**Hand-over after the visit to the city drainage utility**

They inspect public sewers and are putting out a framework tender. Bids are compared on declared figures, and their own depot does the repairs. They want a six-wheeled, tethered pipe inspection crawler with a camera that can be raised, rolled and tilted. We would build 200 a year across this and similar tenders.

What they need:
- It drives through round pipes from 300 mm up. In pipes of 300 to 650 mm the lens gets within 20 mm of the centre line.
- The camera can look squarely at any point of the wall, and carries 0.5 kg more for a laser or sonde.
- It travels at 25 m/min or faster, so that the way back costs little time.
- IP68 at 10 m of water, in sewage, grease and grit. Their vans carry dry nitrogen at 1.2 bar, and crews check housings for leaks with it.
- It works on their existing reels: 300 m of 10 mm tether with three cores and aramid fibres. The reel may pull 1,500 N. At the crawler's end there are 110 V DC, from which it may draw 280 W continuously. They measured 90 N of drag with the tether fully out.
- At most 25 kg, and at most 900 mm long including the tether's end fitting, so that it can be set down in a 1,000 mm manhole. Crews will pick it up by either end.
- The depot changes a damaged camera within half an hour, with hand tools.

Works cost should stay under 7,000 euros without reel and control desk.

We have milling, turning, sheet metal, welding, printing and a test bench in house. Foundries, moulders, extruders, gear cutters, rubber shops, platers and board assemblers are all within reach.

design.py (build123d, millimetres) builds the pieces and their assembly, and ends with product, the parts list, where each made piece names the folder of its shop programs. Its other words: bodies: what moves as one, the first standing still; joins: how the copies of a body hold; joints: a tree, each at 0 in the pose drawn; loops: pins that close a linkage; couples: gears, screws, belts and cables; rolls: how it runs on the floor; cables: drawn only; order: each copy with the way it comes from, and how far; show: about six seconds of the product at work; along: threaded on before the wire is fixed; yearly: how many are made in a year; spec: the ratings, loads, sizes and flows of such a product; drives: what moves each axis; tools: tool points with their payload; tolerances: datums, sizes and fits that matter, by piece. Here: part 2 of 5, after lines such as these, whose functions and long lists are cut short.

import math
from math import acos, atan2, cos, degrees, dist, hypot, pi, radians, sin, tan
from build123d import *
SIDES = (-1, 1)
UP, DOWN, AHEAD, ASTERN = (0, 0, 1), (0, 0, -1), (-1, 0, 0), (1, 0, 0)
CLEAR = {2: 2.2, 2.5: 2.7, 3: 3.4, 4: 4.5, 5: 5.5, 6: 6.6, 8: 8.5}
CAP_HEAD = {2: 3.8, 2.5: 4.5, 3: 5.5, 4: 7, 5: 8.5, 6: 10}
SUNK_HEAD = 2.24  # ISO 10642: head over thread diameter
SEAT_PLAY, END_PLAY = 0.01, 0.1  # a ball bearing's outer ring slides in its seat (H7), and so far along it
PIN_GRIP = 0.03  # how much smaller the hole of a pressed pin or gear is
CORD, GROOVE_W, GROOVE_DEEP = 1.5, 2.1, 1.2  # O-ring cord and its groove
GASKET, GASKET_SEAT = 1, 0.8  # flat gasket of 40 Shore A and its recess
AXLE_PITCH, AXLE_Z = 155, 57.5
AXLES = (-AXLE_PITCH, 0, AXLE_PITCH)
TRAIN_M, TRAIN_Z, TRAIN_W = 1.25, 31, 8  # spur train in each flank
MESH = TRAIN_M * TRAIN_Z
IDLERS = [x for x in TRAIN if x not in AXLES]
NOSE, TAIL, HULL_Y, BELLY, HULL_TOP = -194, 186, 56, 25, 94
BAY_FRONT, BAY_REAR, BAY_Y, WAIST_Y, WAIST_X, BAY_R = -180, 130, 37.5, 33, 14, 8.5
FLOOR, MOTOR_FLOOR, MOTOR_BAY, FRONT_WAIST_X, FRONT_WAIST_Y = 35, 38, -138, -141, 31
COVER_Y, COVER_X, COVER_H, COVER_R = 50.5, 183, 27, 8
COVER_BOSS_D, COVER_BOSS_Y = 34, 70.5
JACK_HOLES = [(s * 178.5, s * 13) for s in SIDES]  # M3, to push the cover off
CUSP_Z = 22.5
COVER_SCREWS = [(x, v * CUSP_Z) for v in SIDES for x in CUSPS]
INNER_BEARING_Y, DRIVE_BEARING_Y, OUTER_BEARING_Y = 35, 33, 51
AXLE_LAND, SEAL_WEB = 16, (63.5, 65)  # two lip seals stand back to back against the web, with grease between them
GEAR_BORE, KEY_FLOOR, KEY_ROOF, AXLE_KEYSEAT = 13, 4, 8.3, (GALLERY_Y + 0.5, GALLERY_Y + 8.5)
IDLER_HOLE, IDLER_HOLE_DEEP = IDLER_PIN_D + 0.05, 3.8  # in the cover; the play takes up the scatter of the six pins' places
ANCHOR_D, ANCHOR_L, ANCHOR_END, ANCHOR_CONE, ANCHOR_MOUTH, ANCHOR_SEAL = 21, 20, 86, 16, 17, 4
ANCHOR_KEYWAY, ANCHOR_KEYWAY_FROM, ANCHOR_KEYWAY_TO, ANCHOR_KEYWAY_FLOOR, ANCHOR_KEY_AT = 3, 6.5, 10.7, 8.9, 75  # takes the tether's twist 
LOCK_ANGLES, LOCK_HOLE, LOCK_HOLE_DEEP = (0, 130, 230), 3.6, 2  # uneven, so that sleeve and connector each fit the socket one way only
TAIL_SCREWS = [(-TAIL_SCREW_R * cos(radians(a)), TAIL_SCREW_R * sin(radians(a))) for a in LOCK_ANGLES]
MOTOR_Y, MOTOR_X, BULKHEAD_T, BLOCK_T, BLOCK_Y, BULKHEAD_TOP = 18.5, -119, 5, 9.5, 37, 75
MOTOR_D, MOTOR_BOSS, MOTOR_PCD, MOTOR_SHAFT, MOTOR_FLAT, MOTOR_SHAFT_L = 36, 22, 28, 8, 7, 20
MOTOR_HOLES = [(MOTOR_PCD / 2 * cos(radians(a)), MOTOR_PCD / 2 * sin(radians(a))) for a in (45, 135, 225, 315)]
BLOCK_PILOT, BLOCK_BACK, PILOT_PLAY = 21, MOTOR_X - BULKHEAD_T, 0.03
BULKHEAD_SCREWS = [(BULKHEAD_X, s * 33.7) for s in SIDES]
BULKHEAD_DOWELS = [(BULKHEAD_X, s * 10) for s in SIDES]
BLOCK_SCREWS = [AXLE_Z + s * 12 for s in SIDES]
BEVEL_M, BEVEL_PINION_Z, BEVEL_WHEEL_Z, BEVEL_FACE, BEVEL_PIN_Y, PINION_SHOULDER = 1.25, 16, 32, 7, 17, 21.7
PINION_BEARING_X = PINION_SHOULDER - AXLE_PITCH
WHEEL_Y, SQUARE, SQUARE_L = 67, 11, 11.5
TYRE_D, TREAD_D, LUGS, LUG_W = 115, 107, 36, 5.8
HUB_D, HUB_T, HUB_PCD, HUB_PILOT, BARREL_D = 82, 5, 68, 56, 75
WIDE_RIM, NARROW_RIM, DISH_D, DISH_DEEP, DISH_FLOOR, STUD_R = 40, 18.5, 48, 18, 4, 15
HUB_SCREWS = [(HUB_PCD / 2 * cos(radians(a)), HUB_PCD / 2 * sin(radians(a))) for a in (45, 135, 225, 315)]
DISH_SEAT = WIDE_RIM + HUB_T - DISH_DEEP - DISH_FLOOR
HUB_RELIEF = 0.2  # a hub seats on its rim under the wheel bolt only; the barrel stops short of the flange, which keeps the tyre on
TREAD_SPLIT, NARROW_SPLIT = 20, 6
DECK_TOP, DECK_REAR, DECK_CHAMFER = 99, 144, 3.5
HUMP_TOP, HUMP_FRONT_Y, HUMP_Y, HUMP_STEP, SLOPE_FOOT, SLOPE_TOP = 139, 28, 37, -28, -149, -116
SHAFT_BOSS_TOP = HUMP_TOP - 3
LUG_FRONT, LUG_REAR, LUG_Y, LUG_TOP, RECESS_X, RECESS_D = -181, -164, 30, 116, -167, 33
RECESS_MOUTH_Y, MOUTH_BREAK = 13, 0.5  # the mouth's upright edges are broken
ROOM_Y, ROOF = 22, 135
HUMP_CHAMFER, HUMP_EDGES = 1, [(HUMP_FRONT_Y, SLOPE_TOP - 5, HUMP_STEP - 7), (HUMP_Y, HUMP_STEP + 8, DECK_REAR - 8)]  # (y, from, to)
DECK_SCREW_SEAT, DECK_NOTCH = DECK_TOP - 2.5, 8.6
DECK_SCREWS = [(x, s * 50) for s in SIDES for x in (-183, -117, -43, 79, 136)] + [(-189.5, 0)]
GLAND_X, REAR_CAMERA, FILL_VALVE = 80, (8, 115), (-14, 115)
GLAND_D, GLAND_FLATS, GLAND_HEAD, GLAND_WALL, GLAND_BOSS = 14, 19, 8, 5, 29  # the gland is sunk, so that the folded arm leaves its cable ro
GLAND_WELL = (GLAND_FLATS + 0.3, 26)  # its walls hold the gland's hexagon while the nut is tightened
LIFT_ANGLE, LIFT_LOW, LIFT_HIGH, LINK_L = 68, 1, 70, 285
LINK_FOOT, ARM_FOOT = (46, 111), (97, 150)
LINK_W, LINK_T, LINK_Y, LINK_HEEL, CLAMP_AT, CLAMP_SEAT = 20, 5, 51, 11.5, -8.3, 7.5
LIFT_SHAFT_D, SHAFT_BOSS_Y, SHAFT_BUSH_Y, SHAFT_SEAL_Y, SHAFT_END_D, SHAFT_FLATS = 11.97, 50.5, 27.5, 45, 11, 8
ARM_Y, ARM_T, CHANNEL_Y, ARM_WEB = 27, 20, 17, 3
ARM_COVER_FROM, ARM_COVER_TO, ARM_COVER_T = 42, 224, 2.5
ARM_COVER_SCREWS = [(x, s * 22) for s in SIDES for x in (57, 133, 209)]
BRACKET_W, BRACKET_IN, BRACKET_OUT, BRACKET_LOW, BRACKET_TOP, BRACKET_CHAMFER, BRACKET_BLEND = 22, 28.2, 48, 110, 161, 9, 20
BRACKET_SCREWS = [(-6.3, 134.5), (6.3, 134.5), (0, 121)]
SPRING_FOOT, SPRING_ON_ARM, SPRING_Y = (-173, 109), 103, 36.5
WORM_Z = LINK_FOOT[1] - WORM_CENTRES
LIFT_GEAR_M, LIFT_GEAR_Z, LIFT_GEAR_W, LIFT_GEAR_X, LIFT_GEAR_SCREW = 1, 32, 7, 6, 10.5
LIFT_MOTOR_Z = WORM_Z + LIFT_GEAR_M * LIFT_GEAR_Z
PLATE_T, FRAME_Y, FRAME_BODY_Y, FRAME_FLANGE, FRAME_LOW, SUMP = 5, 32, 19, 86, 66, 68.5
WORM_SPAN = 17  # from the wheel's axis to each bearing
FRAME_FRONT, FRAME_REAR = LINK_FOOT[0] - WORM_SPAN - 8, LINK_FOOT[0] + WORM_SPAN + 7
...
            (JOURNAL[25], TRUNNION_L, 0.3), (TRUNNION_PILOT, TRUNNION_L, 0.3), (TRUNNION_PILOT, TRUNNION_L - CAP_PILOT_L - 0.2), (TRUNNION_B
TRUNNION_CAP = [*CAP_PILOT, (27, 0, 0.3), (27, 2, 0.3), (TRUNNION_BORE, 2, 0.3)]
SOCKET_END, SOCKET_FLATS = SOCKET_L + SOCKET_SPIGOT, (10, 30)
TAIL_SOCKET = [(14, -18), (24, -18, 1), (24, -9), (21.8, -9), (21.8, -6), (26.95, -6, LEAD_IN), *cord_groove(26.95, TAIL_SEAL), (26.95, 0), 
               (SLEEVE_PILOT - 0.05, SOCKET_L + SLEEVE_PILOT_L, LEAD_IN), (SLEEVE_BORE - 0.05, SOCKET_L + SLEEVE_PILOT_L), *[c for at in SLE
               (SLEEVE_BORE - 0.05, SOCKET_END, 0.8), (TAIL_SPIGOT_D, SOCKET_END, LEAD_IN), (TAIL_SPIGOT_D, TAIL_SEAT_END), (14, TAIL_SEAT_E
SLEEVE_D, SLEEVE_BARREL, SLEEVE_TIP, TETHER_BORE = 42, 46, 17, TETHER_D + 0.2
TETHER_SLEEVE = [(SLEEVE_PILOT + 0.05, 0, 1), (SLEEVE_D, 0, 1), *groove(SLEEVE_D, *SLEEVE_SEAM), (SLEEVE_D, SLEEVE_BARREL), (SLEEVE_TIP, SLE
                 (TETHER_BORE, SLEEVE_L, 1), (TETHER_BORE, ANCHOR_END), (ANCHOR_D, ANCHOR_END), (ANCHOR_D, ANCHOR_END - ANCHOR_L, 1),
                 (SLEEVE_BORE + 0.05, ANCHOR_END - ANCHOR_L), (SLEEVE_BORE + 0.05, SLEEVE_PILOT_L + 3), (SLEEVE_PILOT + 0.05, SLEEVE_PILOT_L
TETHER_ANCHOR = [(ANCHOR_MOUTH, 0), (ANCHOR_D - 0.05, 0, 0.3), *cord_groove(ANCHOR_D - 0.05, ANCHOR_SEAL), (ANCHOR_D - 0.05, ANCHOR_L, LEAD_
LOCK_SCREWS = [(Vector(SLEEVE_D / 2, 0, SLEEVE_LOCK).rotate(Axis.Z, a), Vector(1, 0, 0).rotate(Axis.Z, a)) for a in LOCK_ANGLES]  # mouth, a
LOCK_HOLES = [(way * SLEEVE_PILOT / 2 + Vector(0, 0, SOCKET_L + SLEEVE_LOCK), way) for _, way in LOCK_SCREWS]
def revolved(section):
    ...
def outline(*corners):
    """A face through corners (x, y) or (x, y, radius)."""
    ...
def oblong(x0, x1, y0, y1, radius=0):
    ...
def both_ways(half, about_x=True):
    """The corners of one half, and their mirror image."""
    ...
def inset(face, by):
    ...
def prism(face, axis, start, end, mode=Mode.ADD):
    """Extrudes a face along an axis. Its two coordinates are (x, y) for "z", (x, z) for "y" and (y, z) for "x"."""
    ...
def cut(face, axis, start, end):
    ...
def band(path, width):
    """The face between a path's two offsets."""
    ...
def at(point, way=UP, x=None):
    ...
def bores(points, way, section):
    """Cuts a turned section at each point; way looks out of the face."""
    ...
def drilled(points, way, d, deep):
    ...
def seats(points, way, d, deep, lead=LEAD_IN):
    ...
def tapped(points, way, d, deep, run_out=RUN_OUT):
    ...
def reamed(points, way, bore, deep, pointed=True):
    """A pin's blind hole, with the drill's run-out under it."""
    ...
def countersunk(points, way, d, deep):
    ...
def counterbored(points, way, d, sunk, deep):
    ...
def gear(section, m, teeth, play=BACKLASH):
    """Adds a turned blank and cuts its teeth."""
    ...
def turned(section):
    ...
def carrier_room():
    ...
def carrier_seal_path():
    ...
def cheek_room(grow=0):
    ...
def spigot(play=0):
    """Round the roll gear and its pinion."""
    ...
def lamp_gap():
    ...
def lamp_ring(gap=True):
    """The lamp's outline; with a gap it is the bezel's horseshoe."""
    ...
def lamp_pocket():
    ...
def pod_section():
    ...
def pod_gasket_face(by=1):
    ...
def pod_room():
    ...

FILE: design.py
def make_side_cover():
    """z runs outward from the face that lies on the hull."""
    thick, boss = HULL_Y - COVER_Y, COVER_BOSS_Y - COVER_Y
    with BuildPart() as cover:
        prism(oblong(-COVER_X, COVER_X, -COVER_H, COVER_H, COVER_R), "z", 0, thick)
        with Locations([(x, 0, boss / 2) for x in AXLES]):
            Cylinder(COVER_BOSS_D / 2, boss)
        seats([(x, 0, 0) for x in AXLES], DOWN, 30 + SEAT_PLAY, OUTER_BEARING_Y + 7 + END_PLAY - COVER_Y)  # bearing 6903
        seats([(x, 0, OUTER_BEARING_Y + 7 + END_PLAY - COVER_Y) for x in AXLES], DOWN, 24, SEAL_WEB[0] - OUTER_BEARING_Y - 7 - END_PLAY)  # lip seals 16 x 24 x 5, H8
        seats([(x, 0, boss) for x in AXLES], UP, 24, COVER_BOSS_Y - SEAL_WEB[1])
        drilled([(x, 0, boss) for x in AXLES], UP, AXLE_LAND + 1, boss)
        reamed([(x, 0, 0) for x in IDLERS], DOWN, IDLER_HOLE, IDLER_HOLE_DEEP, pointed=False)
        drilled([(x, z, thick) for x, z in JACK_HOLES], UP, 3, thick)
        countersunk([(x, z, thick) for x, z in COVER_SCREWS], UP, 3, thick)
    return cover.part


def make_motor_bulkhead():
    """Carries both drive motors."""
    with BuildPart() as bulkhead:
        prism(oblong(-BLOCK_Y, BLOCK_Y, MOTOR_FLOOR + 0.5, BULKHEAD_TOP, 1), "x", BLOCK_BACK, MOTOR_X)
        seats([(MOTOR_X, s * MOTOR_Y, AXLE_Z) for s in SIDES], ASTERN, MOTOR_BOSS + PILOT_PLAY, 2.8)
        seats([(BLOCK_BACK, s * MOTOR_Y, AXLE_Z) for s in SIDES], AHEAD, BLOCK_PILOT + PILOT_PLAY, BULKHEAD_T, 0.3)
        countersunk([(BLOCK_BACK, s * MOTOR_Y + y, AXLE_Z + z) for s in SIDES for y, z in MOTOR_HOLES], AHEAD, 3, BULKHEAD_T)
        drilled([(MOTOR_X, 0, z) for z in BLOCK_SCREWS], ASTERN, CLEAR[4], BULKHEAD_T)
    return bulkhead.part


def make_pinion_block():
    """Holds a bearing close behind each bevel pinion's teeth; its two pilots enter the bulkhead in line with the motors' bosses."""
    front = BLOCK_BACK - BLOCK_T
    with BuildPart() as block:
        prism(oblong(-BLOCK_Y, BLOCK_Y, MOTOR_FLOOR, BULKHEAD_TOP, 1), "x", front, BLOCK_BACK)
        with Locations([at((BLOCK_BACK + 1, s * MOTOR_Y, AXLE_Z), ASTERN) for s in SIDES]):
            Cylinder(BLOCK_PILOT / 2, 2)
        seats([(front, s * MOTOR_Y, AXLE_Z) for s in SIDES], AHEAD, 24 + SEAT_PLAY, PINION_BEARING_X + 5 - front, 0.3)  # bearing 6802
        bores([(PINION_BEARING_X + 5, s * MOTOR_Y, AXLE_Z) for s in SIDES], AHEAD, [(21, 0), (21, -0.5), (17, -0.5), (17, -BLOCK_T)])  # clears its inner ring
        drilled([(BLOCK_BACK, 0, z) for z in BLOCK_SCREWS], ASTERN, 4, BLOCK_T)  # M4
        drilled([(x, y, MOTOR_FLOOR) for x, y in BULKHEAD_SCREWS], DOWN, CLEAR[4], BULKHEAD_TOP - MOTOR_FLOOR)
        reamed([(x, y, MOTOR_FLOOR) for x, y in BULKHEAD_DOWELS], DOWN, 5.05, 5.5)
    return block.part


def axle(section):
    """Adds an axle with its keyseat and the wheel's square; z is the distance from the crawler's middle."""
    add(revolved(section))
    cut(Face(Wire.make_rect(30, 30), [Wire.make_rect(SQUARE, SQUARE)]), "z", WHEEL_SEAT, AXLE_END)
    cut(oblong(-2, 2, *AXLE_KEYSEAT, 2), "x", KEY_FLOOR, 7)  # key 4 x 4 x 8, DIN 6885


def make_stub_axle():
    with BuildPart() as stub:
        axle(STUB_AXLE)
    return stub.part


def make_drive_axle():
    with BuildPart() as drive:
        axle(DRIVE_AXLE)
        drilled([(7, 0, BEVEL_PIN_Y)], ASTERN, 4, 14)
    return drive.part


def make_axle_gear():
    with BuildPart() as wheel:
        gear(AXLE_GEAR, TRAIN_M, TRAIN_Z)
        cut(oblong(0, KEY_ROOF, -2, 2), "z", 0, 1 + TRAIN_W)
    return wheel.part


def make_idler_pin():
    """Borne at both ends, and shut in between its two shoulders."""
    return turned(IDLER_PIN)


def make_idler_gear():
    with BuildPart() as wheel:
        gear(IDLER_GEAR, TRAIN_M, TRAIN_Z)
    return wheel.part


# Wheels
def rim(section, wide):
    add(revolved(section))
    cut(oblong(-SQUARE / 2 - 0.03, SQUARE / 2 + 0.03, -SQUARE / 2 - 0.03, SQUARE / 2 + 0.03), "z", 0, wide)
    tapped([(x, y, wide - HUB_RELIEF) for x, y in HUB_SCREWS], UP, 3, 9)


def make_wide_rim():
    with BuildPart() as wide:
        rim(WIDE_RIM_SECTION, WIDE_RIM)
        tapped([(STUD_R, 0, DISH_SEAT)], UP, 5, 11.3)
    return wide.part


def make_narrow_rim():
    with BuildPart() as narrow:
        rim(NARROW_RIM_SECTION, NARROW_RIM)
    return narrow.part


def make_dished_hub():
    with BuildPart() as hub:
        add(revolved(DISHED_HUB))
        counterbored([(x, y, HUB_T) for x, y in HUB_SCREWS], UP, 3, 3.2, HUB_T)
        drilled([(STUD_R, 0, HUB_T - DISH_DEEP)], UP, CLEAR[5], DISH_FLOOR)
    return hub.part


def make_flat_hub():
    with BuildPart() as hub:
        add(revolved(FLAT_HUB))
        counterbored([(x, y, HUB_T) for x, y in HUB_SCREWS], UP, 3, 3.2, HUB_T)
    return hub.part


def tyre(wide, crown, rows):
    """Adds a solid tyre whose lugs run over the shoulder; rows are (from, to, turn)."""
    wall, bead = wide + HUB_T - 1, HUB_D + 0.4
    inside = [(bead, wall), (bead, wide), (BARREL_D, wide), (BARREL_D, 3), (bead, 3), (bead, 0.5)]
    lugs = revolved([(TYRE_D - 2 * crown[0], 0.5), (TYRE_D, crown[0]), (TYRE_D, crown[1]), (TYRE_D - 8, crown[1] + 6), (95, wall), *inside])
    for low, high, turn in rows:
        with BuildSketch(Plane.XY.offset(low)) as row:
            with PolarLocations(TYRE_D / 2 - 7, LUGS, turn):
                Rectangle(16, LUG_W)
        extrude(row.sketch, amount=high - low)
    add(lugs, mode=Mode.INTERSECT)
    add(revolved([(TREAD_D - 2 * crown[0], 0.5), (TREAD_D, crown[0]), (TREAD_D, crown[1]), (TREAD_D - 6, crown[1] + 5), (87, wall), *inside]))


def make_wide_tyre():
    with BuildPart() as wide:
        tyre(WIDE_RIM, (5, 34), [(0, TREAD_SPLIT, 180 / LUGS), (TREAD_SPLIT, 50, 0)])
    return wide.part


def make_narrow_tyre():
    with BuildPart() as narrow:
        tyre(NARROW_RIM, (2, 12.5), [(0, 30, 0)])
    return narrow.part


# Deck and lift drive
def make_deck():
    x, z = LINK_FOOT
    well, boss = HUMP_TOP - GLAND_HEAD, GLAND_BOSS / 2
    with BuildPart() as deck:
        prism(oblong(NOSE, DECK_REAR, -HULL_Y, HULL_Y), "z", HULL_TOP, DECK_TOP)
        chamfer(deck.edges().group_by(Axis.Z)[-1].sort_by(Axis.X)[:3], DECK_CHAMFER)
        prism(outline(*both_ways([(LUG_FRONT, LUG_Y), (LUG_REAR, LUG_Y), (SLOPE_FOOT, HUMP_FRONT_Y, 10), (HUMP_STEP, HUMP_FRONT_Y, 5.5), (HUMP_STEP, HUMP_Y, 2), (x - 16, HUMP_Y, 5.5),
                                  (x - 16, SHAFT_BOSS_Y), (x + 13, SHAFT_BOSS_Y), (x + 13, HUMP_Y, 5.5), (DECK_REAR, HUMP_Y)])), "z", DECK_TOP, HUMP_TOP)
        sky = HUMP_TOP + 5
        cut(outline((LUG_FRONT - 5, DECK_TOP + 5), (LUG_FRONT, DECK_TOP + 5), (LUG_FRONT, LUG_TOP, 7), (SLOPE_FOOT, LUG_TOP, 12), (SLOPE_TOP, HUMP_TOP), (SLOPE_TOP, sky), (LUG_FRONT - 5, sky)), "y", -HULL_Y, HULL_Y)
        cut(outline((DECK_REAR - 13, HUMP_TOP), (DECK_REAR, HUMP_TOP - 8), (DECK_REAR, HUMP_TOP)), "y", -HULL_Y, HULL_Y)
        cut(oblong(SLOPE_TOP - 8, -85, -24, 24, 3.5), "z", HUMP_TOP - 1.5, HUMP_TOP)  # name plate recess
        drilled([(RECESS_X, 0, sky)], UP, RECESS_D, sky - DECK_TOP)  # round recess in the nose
        cut(outline(*both_ways([(LUG_FRONT - MOUTH_BREAK, RECESS_MOUTH_Y + 2 * MOUTH_BREAK), (LUG_FRONT + MOUTH_BREAK, RECESS_MOUTH_Y), (RECESS_X, RECESS_MOUTH_Y)])), "z", DECK_TOP, sky)
        # room for the lift drive
        cut(oblong(-104, BAY_REAR - 2, -ROOM_Y, ROOM_Y, 6.5), "z", HULL_TOP, well - GLAND_WALL)
        for front, rear in ((-104, GLAND_X - boss), (GLAND_X + boss, BAY_REAR - 2)):
            cut(oblong(front, rear, -ROOM_Y, ROOM_Y, 6.5), "z", HULL_TOP, ROOF)
        cut(oblong(-121, -90, -ROOM_Y, ROOM_Y, 6.5), "z", HULL_TOP, ROOF - 4.5)
        cut(oblong(-136, -90, -ROOM_Y, ROOM_Y, 6.5), "z", HULL_TOP, LUG_TOP)
        for s in SIDES:
            way = (0, s, 0)
            cut(outline((HUMP_STEP - 7, HUMP_TOP - 9), (HUMP_STEP + 14, HUMP_TOP), (HUMP_STEP - 7, HUMP_TOP)), "y", s * HUMP_FRONT_Y, s * HULL_Y)  # clears the folded gas spring
            cut(outline((x - 23, SHAFT_BOSS_TOP), (x - 6, SHAFT_BOSS_TOP), (x + 13, z + 3), (x + 20, z - 4), (x + 20, sky), (x - 23, sky)), "y", s * HUMP_Y, s * HULL_Y)
            for y, start, end in HUMP_EDGES:
                tip, reach = s * (y + 0.5), HUMP_CHAMFER + 0.5
                cut(outline((tip, HUMP_TOP - reach), (tip + reach, HUMP_TOP), (tip - reach, HUMP_TOP)), "x", start, end)
            seats([(x, s * SHAFT_BOSS_Y, z)], way, 19, SHAFT_BOSS_Y - SHAFT_SEAL_Y + 5)  # two lip seals 12 x 19 x 5 back to back, H8; the link keeps them in
            seats([(x, s * (SHAFT_SEAL_Y - 5), z)], way, 16, SHAFT_SEAL_Y - 5 - ROOM_Y)  # bush 12 x 16 x 12, H7, reamed through both walls
            drilled([(SPRING_FOOT[0], s * LUG_Y, SPRING_FOOT[1])], way, 8, LUG_Y - ARM_Y)
            tapped([(SPRING_FOOT[0], s * ARM_Y, SPRING_FOOT[1])], way, 5, 8.3)
            tapped([(ARM_FOOT[0] + u, s * HUMP_Y, v) for u, v in BRACKET_SCREWS], way, 3, 10)
        for u, v in DECK_SCREWS:  # each sits in a notch that is open to the edge
            outward = math.copysign(90, v) if v else 180
            cut(Pos(u, v) * Rot(Z=outward) * oblong(-DECK_NOTCH / 2, 2 * DECK_NOTCH, -DECK_NOTCH / 2, DECK_NOTCH / 2, DECK_NOTCH / 2), "z", DECK_SCREW_SEAT, DECK_TOP)
        drilled([(u, v, DECK_SCREW_SEAT) for u, v in DECK_SCREWS], UP, CLEAR[3], DECK_SCREW_SEAT - HULL_TOP)
        tapped([(u, v, HULL_TOP) for u, v in FRAME_SCREWS], DOWN, 4, 9.2)
        reamed([(u, v, HULL_TOP) for u, v in FRAME_DOWELS], DOWN, 5 - PIN_GRIP, 6)
        cut(oblong(GLAND_X - GLAND_WELL[0] / 2, GLAND_X + GLAND_WELL[0] / 2, -GLAND_WELL[1] / 2, GLAND_WELL[1] / 2, 5.5), "z", well, HUMP_TOP)
        drilled([(GLAND_X, 0, well)], UP, GLAND_D + 0.2, GLAND_WALL)  # the cable's inner plug passes it end on
        drilled([(DECK_REAR, *REAR_CAMERA)], ASTERN, 16, 21)  # M16 x 1.5
        drilled([(DECK_REAR, *FILL_VALVE)], ASTERN, 8, 17)  # M8 x 1
    return deck.part


def make_worm_frame():
    """Hangs under the deck; the worm runs in its closed sump of grease."""
    x = LINK_FOOT[0]
    with BuildPart() as frame:
        prism(outline(*both_ways([(FRAME_FRONT, FRAME_BODY_Y, 3.5), (PLATE_T, FRAME_BODY_Y), (PLATE_T, FRAME_Y), (FRAME_REAR, FRAME_Y, 2)])), "z", FRAME_FLANGE, HULL_TOP)
        prism(oblong(FRAME_FRONT, FRAME_REAR, -FRAME_BODY_Y, FRAME_BODY_Y), "z", FRAME_LOW, FRAME_FLANGE)
        cut(oblong(x - WORM_SPAN, x + WORM_SPAN, -12, 12, 3.5), "z", SUMP, HULL_TOP)
        seats([(FRAME_REAR, 0, WORM_Z)], ASTERN, 22 + SEAT_PLAY, FRAME_REAR - FRAME_FRONT - 1)  # two bearings 708, face to face
        drilled([(FRAME_FRONT, 0, WORM_Z)], AHEAD, 18, 1)
        drilled([(u, v, HULL_TOP) for u, v in FRAME_SCREWS], UP, CLEAR[4], HULL_TOP - FRAME_FLANGE)
        seats([(u, v, HULL_TOP) for u, v in FRAME_DOWELS], UP, 5.05, HULL_TOP - FRAME_FLANGE, 0.3)
        tapped([(PLATE_T, y, z) for y, z in PLATE_SCREWS], AHEAD, 3, 8)
        tapped([(FRAME_REAR, s * RETAINER_SCREW_Y, WORM_Z) for s in SIDES], ASTERN, 3, 7)
        tapped([(x + s * READER_SCREW, READER_Y, HULL_TOP) for s in SIDES], UP, 2, 5)
    return frame.part


def make_lift_motor_plate():
    """z runs from the motor's face toward the tail."""
    with BuildPart() as plate:
        prism(outline(*both_ways([(FRAME_Y, FRAME_FLANGE, 1), (FRAME_Y, HULL_TOP - 0.5, 1), (19, HULL_TOP - 0.5, 2.5), (19, LIFT_MOTOR_Z + 18, 8)], about_x=False)), "z", 0, PLATE_T)
        seats([(0, LIFT_MOTOR_Z, 0)], DOWN, MOTOR_BOSS + 0.1, PLATE_T)
        countersunk([(y, LIFT_MOTOR_Z + z, PLATE_T) for y, z in MOTOR_HOLES], UP, 3, PLATE_T)
        drilled([(y, z, PLATE_T) for y, z in PLATE_SCREWS], UP, CLEAR[3], PLATE_T)
    return plate.part


def make_bearing_retainer():
    """Takes the worm's thrust, and is shimmed until its bearings have no end play."""
    with BuildPart() as retainer:
        prism(oblong(-FRAME_BODY_Y - 1, FRAME_BODY_Y + 1, -12, 12, 4), "z", 0, RETAINER_T)
        drilled([(0, 0, RETAINER_T)], UP, 17, RETAINER_T)
        drilled([(s * RETAINER_SCREW_Y, 0, RETAINER_T) for s in SIDES], UP, CLEAR[3], RETAINER_T)
    return retainer.part


def make_lift_gear():
    with BuildPart() as wheel:
        gear(LIFT_GEAR, LIFT_GEAR_M, LIFT_GEAR_Z)
        drilled([(9, 0, LIFT_GEAR_SCREW)], ASTERN, 4, 7)  # M4 set screw
    return wheel.part


def make_lift_collar():
    """Hands the worm wheel's side thrust to the near washer, and carries the reader's magnet."""
    with BuildPart() as collar:
        add(revolved(LIFT_COLLAR))
        drilled([(-LIFT_COLLAR_D / 2, 0, LIFT_COLLAR_SCREW)], AHEAD, 4, 7)  # M4
    return collar.part


def make_lift_shaft():
    with BuildPart() as shaft:
        add(revolved(LIFT_SHAFT))
        for s in SIDES:
            for v in SIDES:
                cut(oblong(-8, 8, v * SHAFT_FLATS / 2, v * 8), "z", s * LINK_Y, s * (LINK_Y + LINK_T))
        drilled([(6, 0, WHEEL_PIN_Y)], ASTERN, 4, 12)
    return shaft.part


# Lift
def link_blank():
    """The link's outline, with the heel's slit and the clamp screw's seat."""
    half, heel = LINK_W / 2, (LINK_HEEL**2 - (LINK_W / 2) ** 2) ** 0.5
    edges = [Edge.make_line((-heel, -half), (LINK_L, -half)), Edge.make_three_point_arc((LINK_L, -half), (LINK_L + half, 0), (LINK_L, half)),
             Edge.make_line((LINK_L, half), (-LINK_HEEL, half)), Edge.make_line((-LINK_HEEL, half), (-LINK_HEEL, 0)), Edge.make_tangent_arc((-LINK_HEEL, 0), (0, -1), (-heel, -half))]
    with BuildSketch() as blank:
        add(Face(Wire(edges)))
        add([oblong(-LINK_W, 0, -0.8, 0.8), outline((-LINK_W, CLAMP_SEAT), (CLAMP_AT + 4.4, CLAMP_SEAT, 1.6), (CLAMP_AT + 4.4, LINK_W), (-LINK_W, LINK_W))], mode=Mode.SUBTRACT)
    return blank.face()


def make_link():
    """x runs up from the lift shaft; the slit heel clamps the shaft's flats."""
    with BuildPart() as link:
        prism(link_blank(), "z", 0, LINK_T)
        with BuildSketch():
            Circle(SHAFT_END_D / 2 + 0.02)
            Rectangle(LINK_W, SHAFT_FLATS + 0.04, mode=Mode.INTERSECT)
        extrude(amount=LINK_T, mode=Mode.SUBTRACT)
        drilled([(CLAMP_AT, CLAMP_SEAT, LINK_T / 2)], (0, 1, 0), 3.2, CLAMP_SEAT)
        drilled([(CLAMP_AT, 0, LINK_T / 2)], (0, 1, 0), 3, LINK_W)  # M3
        drilled([(LINK_L, 0, LINK_T)], UP, 12, LINK_T)  # bush 10 x 12, H7
    return link.part


def make_arm():
    """x runs up from the foot; the cable channel opens toward -z."""
    half = ARM_T / 2
    with BuildPart() as arm:
        prism(oblong(-half, LINK_L + half, -half, half, half), "y", -ARM_Y, ARM_Y)
        cut(oblong(-ARM_T, LINK_L + ARM_T, -CHANNEL_Y, CHANNEL_Y), "z", -half, half - ARM_WEB)
        cut(oblong(ARM_COVER_FROM - 0.2, ARM_COVER_TO + 0.2, -2 * ARM_Y, 2 * ARM_Y), "z", -half, ARM_COVER_T - half)
        tapped([(x, y, ARM_COVER_T - half) for x, y in ARM_COVER_SCREWS], DOWN, 2.5, 6.5)
        for s in SIDES:
            seats([(x, s * ARM_Y, 0) for x in (0, LINK_L)], (0, s, 0), 10, ARM_Y - CHANNEL_Y, 0.3)  # bush 8 x 10, H7
            drilled([(SPRING_ON_ARM, s * ARM_Y, 0)], (0, s, 0), 5, ARM_Y - CHANNEL_Y)  # M5
    return arm.part


def make_arm_cover():
    with BuildPart() as cover:
        prism(oblong(ARM_COVER_FROM, ARM_COVER_TO, -ARM_Y, ARM_Y, 1), "z", 0, ARM_COVER_T)
        countersunk([(x, y, 0) for x, y in ARM_COVER_SCREWS], DOWN, 2.5, ARM_COVER_T)
    return cover.part

def make_arm_bracket():
    """Stands on the hump's edge; x = 0 is under the arm's pivot."""
    half = BRACKET_W / 2
    with BuildPart() as bracket:
        prism(outline((-half + 5, BRACKET_LOW), (half - 5, BRACKET_LOW), (half, BRACKET_LOW + 5), (half, BRACKET_TOP - 3), (half - 3, BRACKET_TOP), (-half + 3, BRACKET_TOP), (-half, BRACKET_TOP - 3), (-half, BRACKET_LOW + 5)), "y", BRACKET_IN, BRACKET_OUT)
        prism(outline((HUMP_Y, BRACKET_LOW), (BRACKET_OUT, BRACKET_LOW), (BRACKET_OUT, BRACKET_TOP - BRACKET_CHAMFER), (BRACKET_OUT - BRACKET_CHAMFER, BRACKET_TOP, BRACKET_BLEND),
                      (BRACKET_IN, BRACKET_TOP), (BRACKET_IN, HUMP_TOP), (HUMP_Y, HUMP_TOP)), "x", -half, half, Mode.INTERSECT)
        seats([(0, BRACKET_IN, ARM_FOOT[1])], (0, -1, 0), 8.05, 12.1, 0.3)  # its floor keeps the foot pin in
        countersunk([(x, BRACKET_OUT, z) for x, z in BRACKET_SCREWS], (0, 1, 0), 3, BRACKET_OUT - HUMP_Y)
    return bracket.part


def wrench_hole(section):
    """The mouth of the hole in a pin's head."""
    (head, low, _), (_, high, _) = section[-3:-1]
    return head / 2, 0, (low + high) / 2


def shoulder_pin(section):
    with BuildPart() as pin:
        add(revolved(section))
        drilled([wrench_hole(section)], ASTERN, WRENCH_HOLE, WRENCH_DEEP)
    return pin.part


def make_spring_pin():
    return shoulder_pin(SPRING_PIN)


def make_link_pin():
    return shoulder_pin(LINK_PIN)


def make_spring_spacer():
    return turned(SPRING_SPACER)


def make_link_spacer():
    return turned(LINK_SPACER)


def make_top_axle():
    return turned(TOP_AXLE)


def make_pivot_cap():
    return turned(PIVOT_CAP)


# Head
def roll_motor_holes():
    y, z = ROLL_MOTOR
    return [(y + s * SMALL_MOTOR_HOLE * sin(radians(ROLL_MOTOR_ANGLE)), z - s * SMALL_MOTOR_HOLE * cos(radians(ROLL_MOTOR_ANGLE))) for s in SIDES]


def make_carrier():
    with BuildPart() as carrier:
        prism(oblong(-CARRIER_Y, CARRIER_Y, CARRIER_LOW, CARRIER_HIGH, 1), "x", 0, CARRIER_L)
        prism(spigot(-0.03), "x", -SPIGOT_L, 0)
        cut(carrier_room(), "x", CARRIER_WALL, CARRIER_L)
        cut(band(carrier_seal_path(), GROOVE_W), "x", 0, GROOVE_DEEP)
        cut(band(carrier_seal_path(), GROOVE_W), "x", CARRIER_L - GROOVE_DEEP, CARRIER_L)
        seats([(-SPIGOT_L, 0, 0)], AHEAD, 37 + SEAT_PLAY, 7 + END_PLAY)  # bearing 6805
        drilled([(CARRIER_WALL, 0, 0)], ASTERN, 34, CARRIER_WALL + SPIGOT_L)
        drilled([(CARRIER_WALL, *ROLL_MOTOR)], ASTERN, 16.6, CARRIER_WALL - ROLL_MOTOR_X)
        seats([(-SPIGOT_L, *ROLL_MOTOR)], AHEAD, MINIATURE_D + SEAT_PLAY, MINIATURE_W, 0.3)
        drilled([(-SPIGOT_L, *ROLL_MOTOR)], AHEAD, SMALL_MOTOR_BOSS + PILOT_PLAY, SPIGOT_L + ROLL_MOTOR_X)
        drilled([(-SPIGOT_L, y, z) for y, z in roll_motor_holes()], AHEAD, CLEAR[2], SPIGOT_L + ROLL_MOTOR_X)
        drilled([(0, y, z) for y, z in CARRIER_SCREWS], AHEAD, CLEAR[3], CARRIER_WALL)
        drilled([(0, *LAMP_WIRE)], AHEAD, 4, CARRIER_WALL)
        drilled([(CARRIER_WALL, y, z) for y, z in HEAD_STANDOFFS], ASTERN, 2.5, CARRIER_WALL + SPIGOT_L)  # M2.5
        tapped([(CARRIER_L, y, z) for y, z in BACK_SCREWS], ASTERN, 2.5, 6)
        counterbored([(x, y, CARRIER_LOW) for x, y in TOP_SCREWS], DOWN, 4, TOP_SCREW_SEAT - CARRIER_LOW, CARRIER_HIGH - CARRIER_LOW)
        for s in SIDES:
            tapped([(HEAD_PIN[0], s * CARRIER_Y, HEAD_PIN[1])], (0, s, 0), 6, LINK_PIN_TAP, LINK_PIN_RUN_OUT)
            cut(Pos(*HEAD_PIN) * band(Face(Wire.make_circle(PIN_RING_D / 2)), PIN_RING_W), "y", s * (CARRIER_Y - PIN_RING_DEEP), s * CARRIER_Y)
    return carrier.part


def make_carrier_back():
    with BuildPart() as back:
        prism(oblong(-CARRIER_Y, CARRIER_Y, CARRIER_LOW, CARRIER_HIGH - 0.2, 1), "z", 0, BACK_T)
        prism(inset(carrier_room(), BACK_BOSS_PLAY), "z", -BACK_BOSS, 0)
        cut(Pos(*ROLL_MOTOR) * oblong(*BACK_RELIEF, 6), "z", -BACK_BOSS, 0)
        for (y, z), d in (((0, HEAD_CONNECTOR_Z), 16), (HEAD_VALVE, 8)):  # for the connector, M16 x 1.5, and the fill valve, M8 x 1
            drilled([(y, z, BACK_T)], UP, d, BACK_T + BACK_BOSS)
        drilled([(y, z, BACK_T) for y, z in BACK_SCREWS], UP, CLEAR[2.5], BACK_T)
    return back.part


def make_carrier_top():
    x, z = HEAD_PIVOT
    top, half = CARRIER_HIGH + TOP_T, TOP_T / 2
    with BuildPart() as plate:
        prism(outline((0, CARRIER_HIGH), (x + half, CARRIER_HIGH, half), (x + half, top, half), (0, top)), "y", -TOP_Y, TOP_Y)
        cut(oblong(x - 20, x + 20, -BRACKET_IN, BRACKET_IN, 3.5), "z", CARRIER_HIGH, top)
        for s in SIDES:
            y = s * (TOP_Y + 0.5)
            cut(outline((y, top - TOP_CHAMFER), (y, top), (y - s * TOP_CHAMFER, top)), "x", 0, TOP_CHAMFER_END)
            bores([(TOP_CHAMFER_END, y, top)], UP, [(2 * TOP_CHAMFER, 0), (0, -TOP_CHAMFER)])
            seats([(x, s * TOP_Y, z)], (0, s, 0), 8, TOP_Y - BRACKET_IN, 0.3)
        tapped([(u, v, CARRIER_HIGH) for u, v in TOP_SCREWS], DOWN, 4, 9.2)
    return plate.part


def make_lamp_housing():
    front = -HOUSING_T
    with BuildPart() as housing:
        with BuildSketch(Plane.YZ.offset(front)) as shape:
            add([lamp_ring(gap=False), oblong(-CARRIER_Y, CARRIER_Y, CARRIER_LOW, 0, 1)])
            fillet([v for v in shape.vertices() if abs(v.Y - RING_LOW) < 0.01 and abs(abs(v.X) - CARRIER_Y) < 0.01], 3.2)
        extrude(amount=HOUSING_T)
        with BuildSketch(Plane.YZ):
            for s in SIDES:
                with Locations((0, RING_Z)):
                    with PolarLocations(RING_R + FLUTE_R - FLUTE_DEEP, FLUTES, 90 - s * (90 - FLUTE_FIRST), s * FLUTES * FLUTE_STEP):
                        Circle(FLUTE_R)
            with Locations([(8.6 * k, RING_TOP + FLUTE_R - FLUTE_DEEP) for k in range(-3, 4)]):
                Circle(FLUTE_R)
        extrude(amount=2 - HOUSING_T, mode=Mode.SUBTRACT)
        with Locations(at((front - BEZEL_T / 2, 0, 0), ASTERN)):
            Cylinder(NOSE_D / 2, BEZEL_T)  # nose that holds the roll seal and carries the V-ring
        prism(Face(Wire.make_circle(V_RING_D / 2)), "x", V_RING_X, front)  # shoulder that backs the V-ring
        cut(inset(lamp_ring(), 1), "x", front, front + GASKET_SEAT)
        cut(lamp_pocket(), "x", front, LAMP_FLOOR)
        cut(spigot(), "x", ROLL_BEARING_X + 7, 0)
        seats([(ROLL_BEARING_X + 7, 0, 0)], ASTERN, 37 + SEAT_PLAY, 7)  # bearing 6805
        seats([(ROLL_BEARING_X + 7, *ROLL_MOTOR)], ASTERN, MINIATURE_D + SEAT_PLAY, MINIATURE_W, 0.3)
        drilled([(ROLL_BEARING_X + 7, *ROLL_MOTOR)], ASTERN, 7, MINIATURE_W + 0.3)  # clears its inner ring
        seats([(front - BEZEL_T, 0, 0)], AHEAD, 38, 5)  # lip seal 28 x 38 x 5, H8
        drilled([(0, 0, 0)], ASTERN, 34, HOUSING_T + BEZEL_T)
        drilled([(0, *LAMP_WIRE)], ASTERN, 4, -LAMP_FLOOR)
        tapped([(0, y, z) for y, z in CARRIER_SCREWS], ASTERN, 3, 7.8)
        tapped([(front + GASKET_SEAT, y, z) for y, z in BEZEL_SCREWS], AHEAD, 2.5, 7)
        tapped([(LAMP_FLOOR, y, z) for y, z in LAMP_BOARD_SCREWS], AHEAD, 2, 5)
    return housing.part


def make_lamp_bezel():
    """z runs forward from the face that lies on the gasket."""
    with BuildPart() as bezel:
        prism(lamp_ring(gap=False), "z", 0, BEZEL_T)
        chamfer(bezel.edges().group_by(Axis.Z)[-1], BEZEL_CHAMFER)
        cut(lamp_gap(), "z", 0, BEZEL_T)
        bores([(y, z, BEZEL_T) for y, z in LAMPS], UP, [(LAMP_CONE, 0), (LAMP_CONE - 9, -4.5), (LAMP_CONE - 9, -5.1), (11, -5.1), (11, 2.1 - BEZEL_T), (14.2, 2.1 - BEZEL_T), (14.2, -BEZEL_T)])
        counterbored([(y, z, BEZEL_T) for y, z in BEZEL_SCREWS], UP, 2.5, 4, BEZEL_T)
    return bezel.part


def make_lamp_gasket():
    with BuildPart() as gasket:
        prism(inset(lamp_ring(), 1.3), "z", 0, GASKET)
        cut(lamp_pocket(), "z", 0, GASKET)
        drilled([(y, z, GASKET) for y, z in BEZEL_SCREWS], UP, CLEAR[2.5] + 0.1, GASKET)
    return gasket.part


def make_spindle():
    """z is the head's x."""
    with BuildPart() as spindle:
        add(revolved(SPINDLE))
        drilled([(*FORK_DOWEL, FORK_X)], DOWN, 4.05, 3.5)
        drilled([(0, -FORK_BORE / 2, FORK_X - CAMERA_LOCK)], (0, -1, 0), 4.3, FORK_BORE / 2 - CAMERA_LOCK_R)  # for the lock screw's dog
        tapped([(x, y, SPINDLE_END) for x, y in CUP_SCREWS], UP, 2, 4.8)
    return spindle.part


def make_magnet_cup():
    """z is the head's x; its two screws fit one way only."""
    with BuildPart() as cup:
        add(revolved(MAGNET_CUP))
        drilled([(*HOME_MAGNET, CUP_FACE)], UP, MAGNET_D + 0.1, MAGNET_L)
        countersunk([(x, y, SPINDLE_END + CUP_WEB) for x, y in CUP_SCREWS], UP, 2, CUP_WEB)
    return cup.part


def make_roll_gear():
    with BuildPart() as wheel:
        gear(ROLL_GEAR, SMALL_M, ROLL_Z, SMALL_BACKLASH)
    return wheel.part


def d_shape(d, flat):
    """A round with one flat, on +x."""
    half = ((d / 2) ** 2 - (flat - d / 2) ** 2) ** 0.5
    a, b = (flat - d / 2, -half), (flat - d / 2, half)
    return Face(Wire([Edge.make_line(a, b), Edge.make_three_point_arc(b, (-d / 2, 0), a)]))


def pinion(section):
    with BuildPart() as wheel:
        gear(section, SMALL_M, PINION_Z, SMALL_BACKLASH)
        cut(d_shape(*PINION_BORE), "z", section[0][1], section[-1][1])
    return wheel.part


def make_roll_pinion():
    """Borne on both sides of its teeth, in carrier and lamp housing."""
    return pinion(ROLL_PINION)


def make_tilt_pinion():
    """Both its bearings lie in the fork, and the cheek cover keeps it in."""
    return pinion(TILT_PINION)


# Camera
def make_fork():
    with BuildPart() as fork:
        prism(outline(*both_ways([(FORK_NOSE, FORK_H, 20), (FORK_REAR, FORK_H)])), "y", -CHEEK_OUT, CHEEK_OUT)
        cut(oblong(2 * FORK_NOSE, FORK_BASE, -CHEEK_IN, CHEEK_IN, 4.2), "z", -FORK_H, FORK_H)
        seats([(FORK_REAR, 0, 0)], ASTERN, FORK_BORE, FORK_PILOT_L)
        seats([(FORK_REAR - FORK_PILOT_L, 0, 0)], ASTERN, FORK_SEAL_BORE, FORK_BORE_L - FORK_PILOT_L)
        reamed([(FORK_REAR, *FORK_DOWEL)], ASTERN, 4 - PIN_GRIP, 7)
        drilled([(FORK_REAR - CAMERA_LOCK, 0, -FORK_H)], DOWN, 6, FORK_H - CAMERA_LOCK_R)  # M6
        for s in SIDES:
            way = (0, s, 0)
            for k in range(-3, 4):
                cut(oblong(2 * FORK_NOSE, RIB_END, k * RIB_PITCH - RIB_GAP / 2, k * RIB_PITCH + RIB_GAP / 2, 2.05), "y", s * (CHEEK_OUT - 6), s * CHEEK_OUT)
            cut(cheek_room(), "y", s * CHEEK_FLOOR, s * CHEEK_OUT)
            cut(Face(cheek_room(2.5 + GROOVE_W / 2).outer_wire(), [cheek_room(2.5 - GROOVE_W / 2).outer_wire()]), "y", s * (CHEEK_OUT - GROOVE_DEEP), s * CHEEK_OUT)
            seats([(0, s * CHEEK_FLOOR, 0)], way, 32 + SEAT_PLAY, 4 + END_PLAY, 0.3)  # bearing 6705
            drilled([(0, s * TILT_BEARING_Y, 0)], way, TILT_RELIEF, END_PLAY + 0.3)  # clears its inner ring
            drilled([(0, s * TILT_BEARING_Y, 0)], way, TILT_LAND + 0.15, TILT_BEARING_Y - CHEEK_IN)
            drilled([(0, s * (TILT_SEAL_Y + TILT_GROOVE_W / 2), 0)], way, TILT_GROOVE_D, TILT_GROOVE_W)
            tapped([(x, s * CHEEK_OUT, z) for x, z in CHEEK_SCREWS], way, 2, 6.2)
        # the tilt motor goes in from the far cheek, and drives in the near one
        drilled([(TILT_MOTOR_X, CHEEK_FLOOR, 0)], (0, 1, 0), 16.6, CHEEK_FLOOR + TILT_MOTOR_Y)
        seats([(TILT_MOTOR_X, -CHEEK_FLOOR, 0)], (0, -1, 0), MINIATURE_D + SEAT_PLAY, TILT_JOURNAL_L, 0.3)
        drilled([(TILT_MOTOR_X, -CHEEK_FLOOR, 0)], (0, -1, 0), SMALL_MOTOR_BOSS + PILOT_PLAY, CHEEK_FLOOR - TILT_MOTOR_Y)
        drilled([(TILT_MOTOR_X, -CHEEK_FLOOR, s * SMALL_MOTOR_HOLE) for s in SIDES], (0, -1, 0), CLEAR[2], CHEEK_FLOOR - TILT_MOTOR_Y)
        reamed([(TILT_IDLER_X, -CHEEK_FLOOR, 0)], (0, -1, 0), 4 - PIN_GRIP, 5.5)
        drilled([(FORK_DUCT[0], CHEEK_FLOOR, FORK_DUCT[1])], (0, 1, 0), TRUNNION_BORE, CHEEK_FLOOR + FORK_WINDOW_D / 2)
        drilled([(FORK_FLOOR, 0, FORK_WINDOW_Z)], ASTERN, FORK_WINDOW_D, FORK_FLOOR - FORK_DUCT[0])  # the leads' sockets pass it
    return fork.part


def make_cheek_cover():
    with BuildPart() as cover:
        prism(outline(*both_ways([(CHEEK_COVER_FRONT, FORK_H, 19), (FORK_REAR, FORK_H, 1)])), "z", 0, CHEEK_COVER_T)
        for k in range(-2, 3):
            cut(oblong(CHEEK_COVER_FRONT, FORK_REAR, k * RIB_PITCH - COVER_GROOVE / 2, k * RIB_PITCH + COVER_GROOVE / 2), "z", CHEEK_COVER_T - 0.5, CHEEK_COVER_T)
        countersunk([(x, z, CHEEK_COVER_T) for x, z in CHEEK_SCREWS], UP, 2, CHEEK_COVER_T)
    return cover.part


def make_pod():
    with BuildPart() as pod:
        prism(outline((POD_FRONT, -POD_H), (POD_H, -POD_H, POD_H), (POD_H, POD_H, POD_H), (POD_FRONT, POD_H)), "y", -POD_Y, POD_Y)
        prism(pod_section(), "x", POD_FRONT, POD_H, Mode.INTERSECT)
        cut(pod_gasket_face(), "x", POD_FRONT, POD_FRONT + GASKET_SEAT)
        cut(pod_room(), "x", POD_FRONT, POD_ROOM_END)
        drilled([(POD_FRONT, POD_DUCT_Y, 0)], AHEAD, POD_DUCT_D, POD_ROOM_END - POD_FRONT)
        drilled([(POD_FRONT, 0, s * POD_LAMP_Z) for s in SIDES], AHEAD, POD_LAMP_D + 0.1, GASKET_SEAT + POD_LAMP_L)
        tapped([(POD_FRONT + GASKET_SEAT, y, z) for y, z in RIM_SCREWS], AHEAD, 2, 6)
        counterbored([(x, 0, -POD_H) for x in ZOOM_SCREWS], DOWN, 2, 3, POD_H - ZOOM[2] / 2)
        for s in SIDES:
            way = (0, s, 0)
            for z, y in POD_GROOVES:
                for v in SIDES:
                    cut(oblong(POD_GROOVE_FROM, POD_H, v * z - POD_GROOVE_W / 2, v * z + POD_GROOVE_W / 2, 1.05), "y", s * y, s * POD_Y)
            seats([(0, s * POD_Y, 0)], way, TRUNNION_PILOT, POD_Y - POD_ROOM_Y, 0.3)
            drilled([(x, s * POD_Y, -s * z) for x, z in TRUNNION_HOLES], way, 2, POD_Y - POD_ROOM_Y)  # M2
            cut(band(Face(Wire.make_circle(POD_SEAL_D / 2)), GROOVE_W), "y", s * (POD_Y - GROOVE_DEEP), s * POD_Y)
    return pod.part


def make_pod_rim():
    """z runs forward from the face that lies on the gasket."""
    with BuildPart() as rim_plate:
        prism(pod_section(), "z", 0, RIM_T)
        chamfer(rim_plate.edges().group_by(Axis.Z)[-1], RIM_CHAMFER)
        bores([(0, 0, RIM_T)], UP, [(WINDOW_D + 6, 0), (WINDOW_D, -3), (WINDOW_D, 2.1 - RIM_T), (WINDOW_D + 4.2, 2.1 - RIM_T), (WINDOW_D + 4.2, -RIM_T)])
        bores([(0, s * POD_LAMP_Z, RIM_T) for s in SIDES], UP, [(POD_LIGHT_D + 6, 0), (POD_LIGHT_D, -3), (POD_LIGHT_D, 2.1 - RIM_T), (10.2, 2.1 - RIM_T), (10.2, -RIM_T)])
        cut(oblong(-RIM_WAIST / 2, RIM_WAIST / 2, -POD_LAMP_Z, POD_LAMP_Z), "z", RIM_T - RIM_WAIST_DEEP, RIM_T)  # joins the three cones
        counterbored([(y, z, RIM_T) for y, z in RIM_SCREWS], UP, 2, 3, RIM_T)
        tapped([(y, z, RIM_T) for y, z in TOOL_HOLES], UP, 3, 3.5, 1)  # blind, to keep the gas in
    return rim_plate.part


def make_pod_gasket():
    with BuildPart() as gasket:
        prism(pod_gasket_face(1.3), "z", 0, GASKET)
        cut(pod_room(), "z", 0, GASKET)
        drilled([(0, s * POD_LAMP_Z, GASKET) for s in SIDES], UP, POD_LAMP_LENS, GASKET)
        drilled([(y, z, GASKET) for y, z in RIM_SCREWS], UP, CLEAR[2] + 0.1, GASKET)
    return gasket.part


def make_trunnion():
    with BuildPart() as trunnion:
        add(revolved(TRUNNION))
        drilled([(x, y, TRUNNION_L) for x, y in TRUNNION_HOLES], UP, CLEAR[2], TRUNNION_L)
    return trunnion.part


def make_trunnion_cap():
    with BuildPart() as cap:
        add(revolved(TRUNNION_CAP))
        countersunk([(x, y, 2) for x, y in TRUNNION_HOLES], UP, 2, 2)
    return cap.part


def make_tilt_gear():
    with BuildPart() as wheel:
        gear(TILT_GEAR, SMALL_M, TILT_Z, SMALL_BACKLASH)
    return wheel.part


def make_clutch_hub():
    """Screwed to the near trunnion; its flange keeps the tilt gear on."""
    with BuildPart() as hub:
        add(revolved(CLUTCH_HUB))
        countersunk([(x, y, CLUTCH_TOP) for x, y in TRUNNION_HOLES], UP, 2, CLUTCH_TOP)
    return hub.part


def make_tilt_idler():
    with BuildPart() as wheel:
        gear(TILT_IDLER, SMALL_M, TILT_IDLER_Z, SMALL_BACKLASH)
    return wheel.part


# Loops and tail
def hoop(start, centre, half):
    """Adds a U of rod in the plane z = 0."""
    way = 1 if centre > start else -1
    with BuildLine() as path:
        Line((start, -half), (centre, -half))
        ThreePointArc((centre, -half), (centre + way * half, 0), (centre, half))
        Line((centre, half), (start, half))
    sweep(at((start, -half, 0), ASTERN) * Face(Wire.make_circle(ROD / 2)), path.line)


def make_front_loop():
    """Whole and unwelded where it leaves the saddles; the pins cross it where it is half as loaded, on its neutral plane."""
    with BuildPart() as loop:
        inner, outer = LOOP_Y - LOOP_W / 2, LOOP_Y + LOOP_W / 2
        prism(outline(*both_ways([(LOOP_CENTRE - inner, inner, inner), (LOOP_FROM, inner), (LOOP_FROM, outer), (LOOP_CENTRE - outer, outer, outer)])), "z", -LOOP_H / 2, LOOP_H / 2)
        for face in (0, -1):
            chamfer(loop.edges().group_by(Axis.Z)[face], LOOP_EDGE)
        for s in SIDES:
            drilled([(AXLES[0], s * SADDLE_OUT, 0)], (0, s, 0), LOOP_PIN_D, SADDLE_OUT - HULL_Y)
    return loop.part


def make_loop_saddle():
    """Wraps the belly's edge behind the front wheel; x = 0 is under the axle. Its slot is broached before its flanks are milled, which leaves them 1 thick."""
    half, foot = SADDLE_L / 2, SADDLE_FOOT_L / 2
    with BuildPart() as saddle:
        prism(outline(*both_ways([(foot, SADDLE_SOLE), (half, SADDLE_SOLE + SADDLE_RAMP), (half, SADDLE_TOP, 2)], about_x=False)), "y", HULL_Y, SADDLE_OUT)
        prism(oblong(-foot, foot, SADDLE_SOLE, BELLY), "y", SADDLE_FOOT_Y, HULL_Y)
        drilled([(0, SADDLE_OUT, AXLE_Z)], (0, 1, 0), COVER_BOSS_D + 1, SADDLE_OUT - HULL_Y)  # clears the cover's boss
        wide, high = (LOOP_W + SADDLE_PLAY) / 2, (LOOP_H + SADDLE_PLAY) / 2
        cut(oblong(LOOP_Y - wide, LOOP_Y + wide, LOOP_Z - high, LOOP_Z + high), "x", -half, half)
        drilled([(0, SADDLE_OUT, LOOP_Z)], (0, 1, 0), LOOP_PIN_D, SADDLE_OUT - HULL_Y)
        countersunk([(x, y, SADDLE_SOLE) for x, y in SADDLE_SCREWS], DOWN, 5, BELLY - SADDLE_SOLE)
    return saddle.part


def make_rail():
    with BuildPart() as rail:
        hoop(RAIL_FROM, RAIL_CENTRE, RAIL_Y)
        for s in SIDES:
            bores([(RAIL_SCREW_X, s * (RAIL_Y + ROD / 2), 0)], (0, s, 0), [(3 * SUNK_HEAD + 1, 0.5), (CLEAR[3], (CLEAR[3] - 3 * SUNK_HEAD) / 2), (CLEAR[3], -ROD - 1)])
    return rail.part


def make_rail_lug():
    """Welded to the rail's end; the origin lies between its two screws."""
    half, top = RAIL_FROM - LUG_X, RAIL_Z + ROD / 2 - AXLE_Z - CUSP_Z
    with BuildPart() as lug:
        prism(outline((-half, -6, 8), (half, -6, 8), (half, top), (-half, top)), "z", 0, LUG_T)
        countersunk([(s * MESH / 2, 0, LUG_T) for s in SIDES], UP, 3, LUG_T)
    return lug.part


def make_tail_socket():
    with BuildPart() as socket:
        add(revolved(TAIL_SOCKET))
        for s in SIDES:
            cut(oblong(s * 17, s * 25, -20, 20), "z", *SOCKET_FLATS)  # spanner flats, 34 across
        for mouth, way in LOCK_HOLES:
            drilled([mouth], way, LOCK_HOLE, LOCK_HOLE_DEEP)  # the dogs take pull and twist
        tapped([(x, y, SOCKET_END) for x, y in TAIL_SCREWS], UP, 2, 4.8)
    return socket.part


def make_tether_sleeve():
    with BuildPart() as sleeve:
        add(revolved(TETHER_SLEEVE))
        for mouth, way in LOCK_SCREWS:
            drilled([mouth], way, 5, 8)  # M5
        drilled([(0, -SLEEVE_D / 2, ANCHOR_KEY_AT)], (0, -1, 0), 4, SLEEVE_D / 2 - ANCHOR_KEYWAY_FLOOR)  # M4
    return sleeve.part


def make_tether_anchor():
    """The tether's aramid is splayed and potted in its cone; it hands the reel's pull and the tether's twist to the sleeve."""
    with BuildPart() as anchor:
        add(revolved(TETHER_ANCHOR))
        cut(oblong(-ANCHOR_KEYWAY / 2, ANCHOR_KEYWAY / 2, ANCHOR_KEYWAY_FROM, ANCHOR_KEYWAY_TO, ANCHOR_KEYWAY / 2), "y", -ANCHOR_D, -ANCHOR_KEYWAY_FLOOR)
    return anchor.part

# Circuit boards, bare
def make_main_board():
    with BuildPart() as board:
        prism(oblong(-MAIN_BOARD[0] / 2, MAIN_BOARD[0] / 2, -MAIN_BOARD[1] / 2, MAIN_BOARD[1] / 2, 4), "z", 0, BOARD_T)
        drilled([(x, y, BOARD_T) for x, y in MAIN_HOLES], UP, 3.2, BOARD_T)
        drilled([(POWER_PEG_X, y, BOARD_T) for _, y in POWER_SOCKETS.values()], UP, POWER_PEG_D, BOARD_T)  # pegs of the Micro-Fit 3.0 headers
    return board.part


def head_board_outline():
    wide, low, high = HEAD_BOARD
    return outline((-wide / 2, low, 5), (wide / 2, low, 5), (wide / 2, high, 2), (6, high, 2), (6, 36, 2), (-wide / 2, 36, 2))


def make_head_board():
    with BuildPart() as board:
        prism(head_board_outline(), "z", 0, BOARD_T)
        drilled([(0, 0, BOARD_T)], UP, 13, BOARD_T)
        drilled([(x, y, BOARD_T) for x, y in HEAD_STANDOFFS], UP, 2.7, BOARD_T)
        drilled([(x, y, BOARD_T) for x, y in SLIP_RING_HOLES], UP, 2.2, BOARD_T)
    return board.part


def make_driver_thermal_pad():
    """Is squeezed between head board and carrier, and leads the heat of the ring lamp's step-down into the carrier."""
    with BuildPart() as pad:
        prism(oblong(*DRIVER_PAD, 1), "z", 0, DRIVER_PAD_T)
        for (y, z), half in ((CARRIER_SCREWS[-1], CAP_HEAD[3] / 2 + 0.5), (HEAD_SOCKETS["lamp"][1:], 2)):  # notches for a screw's head and the lamp socket's pins
            cut(oblong(y - half, y + half, z - half, z + half), "z", 0, DRIVER_PAD_T)
    return pad.part


def make_thermal_pad():
    """Lies under the lamp board and leads its heat into the housing."""
    with BuildPart() as pad:
        prism(inset(lamp_pocket(), 0.5), "z", 0, LAMP_PAD)
        drilled([(x, y, LAMP_PAD) for x, y in LAMP_BOARD_SCREWS], UP, CLEAR[2] + 0.2, LAMP_PAD)
        drilled([(-LAMP_WIRE[0], LAMP_WIRE[1], LAMP_PAD)], UP, 6, LAMP_PAD)
    return pad.part


def make_lamp_board():
    with BuildPart() as board:
        prism(inset(lamp_pocket(), 0.5), "z", 0, BOARD_T)
        drilled([(x, y, BOARD_T) for x, y in LAMP_BOARD_SCREWS], UP, 2.2, BOARD_T)
    return board.part


# Standard parts
def hexagon(flats):
    return outline(*[(flats / 2 / cos(pi / 6) * cos(k * pi / 3), flats / 2 / cos(pi / 6) * sin(k * pi / 3)) for k in range(6)])


def screw(d, long, head, top, key, deep):
    with BuildPart() as piece:
        add(revolved([(0, -long), (d, -long, 0.1 * d), *head, (0, top)]))
        cut(hexagon(key), "z", top - deep, top)
    return piece.part


def cap_screw(d, long):
    return screw(d, long, [(d, 0), (CAP_HEAD[d], 0), (CAP_HEAD[d], d, 0.1 * d)], d, {2: 1.5, 2.5: 2, 3: 2.5, 4: 3, 5: 4, 6: 5}[d], 0.55 * d)


def sunk_screw(d, long):
    return screw(d, long, [(d, -0.62 * d), (SUNK_HEAD * d, 0)], 0, {2: 1.3, 2.5: 1.5, 3: 2, 5: 3}[d], 0.44 * d)


def button_screw(d, long):
    return screw(d, long, [(d, 0), (1.9 * d, 0), (1.9 * d, 0.1 * d), (1.5 * d, 0.38 * d), (0.8 * d, 0.55 * d)], 0.55 * d, 0.6 * d, 0.35 * d)


def set_screw(d, long):
    return screw(d, long, [(d, 0)], 0, d / 2, 0.5 * d)


def dog_screw(d, long):
    with BuildPart() as piece:
        add(revolved([(0, -long), (0.7 * d, -long, 0.2), (0.7 * d, d / 2 - long), (d, d / 2 - long), (d, 0), (0, 0)]))
        cut(hexagon(d / 2), "z", -0.4 * d, 0)
    return piece.part


def nut(d, flats, high):
    with BuildPart() as piece:
        prism(hexagon(flats), "z", 0, high)
        drilled([(0, 0, high)], UP, d, high)
    return piece.part


def hex_bolt(long):
    with BuildPart() as bolt:
        prism(hexagon(13), "z", 0, 5.3)
        add(revolved([(0, 0), (15.2, 0), (15.2, 5.3, 1.1), (0, 5.3)]), mode=Mode.INTERSECT)
        add(revolved([(0, -long), (8, -long, 0.6), (8, 0), (0, 0)]))
    return bolt.part


def sleeve(bore, d, high):
    return turned([(bore, 0), (d, 0), (d, high), (bore, high)])


def make_wheel_washer():
    """A pair, glued cam to cam."""
    return turned([(8.7, 0), (16.6, 0), (16.6, 0.7), (16, 1), (16.6, 1.3), (16.6, 2), (8.7, 2)])


def dowel(d, long):
    return turned([(0, 0), (d, 0, 0.1 * d), (d, long, 0.1 * d), (0, long)])


def bearing(bore, d, wide):
    """Inner and outer ring of a ball bearing."""
    split = bore + 0.32 * (d - bore)
    return turned([(bore, 0, 0.3), (split, 0), (split, wide), (bore, wide, 0.3)]), turned(ring_section(split + 0.1, d, wide))


def lip_seal(bore, d, wide):
    """Unfitted, with its oversize and its lip's grip. The back lies on z = 0; pressure from -z presses the lip on."""
    h = d - bore
    return turned([(bore + 0.3 * h, 0), (d + 0.2, 0, 0.3), (d + 0.2, -wide, 0.3), (d - 0.25 * h, -wide), (d - 0.25 * h, -0.3 * wide), (bore + 0.45 * h, -0.3 * wide), (bore + 0.45 * h, -0.9 * wide), (bore + 0.25 * h, -0.9 * wide), (bore - 0.4, -0.7 * wide)])


def make_v_ring():
    """Stretched onto the lamp housing's nose; its lip is drawn into the spindle's collar."""
    bore = NOSE_D - 1.2
    return turned([(bore, 0), (V_RING_D, 0), (V_RING_D, 3.3), (NOSE_D + 2.5, 4.5), (V_RING_D, V_RING_FITTED - 0.6), (V_RING_D - 1, V_RING_FITTED + 0.2), (bore, V_RING_BODY)])


def make_tilt_seal():
    """An X-ring about z = 0, unsqueezed."""
    middle, half = (TILT_LAND + TILT_GROOVE_D) / 4, TILT_SEAL_CORD / 2
    with BuildPart() as ring:
        with BuildSketch(Plane.XZ):
            with Locations((middle, 0)):
                Rectangle(1.4 * half, 1.4 * half)
                with GridLocations(1.2 * half, 1.2 * half, 2, 2):
                    Circle(0.4 * half)
        revolve(axis=Axis.Z)
    return ring.part


def tolerance_ring(bore, wide):
    """A slit strip of spring steel whose waves press on the gear's bore. They are drawn solid and as squeezed."""
    with BuildPart() as ring:
        with BuildSketch():
            Circle(bore / 2 + 0.2)
            with PolarLocations(bore / 2 + CLUTCH_GAP - 0.98, 20, 9):
                Circle(1)
            Circle(bore / 2 - 0.01, mode=Mode.SUBTRACT)
            Rectangle(bore, 0.6, align=(Align.MIN, Align.CENTER), mode=Mode.SUBTRACT)
        extrude(amount=wide)
    return ring.part


def make_slip_ring_bush():
    """Turns the slip ring's rotor without straining it; the gas passes its slit."""
    with BuildPart() as bush:
        add(revolved(ring_section(5.9, SPINDLE_BORE + 0.2, 5)))
        cut(oblong(0, SPINDLE_BORE, -0.75, 0.75), "z", 0, 5)
    return bush.part
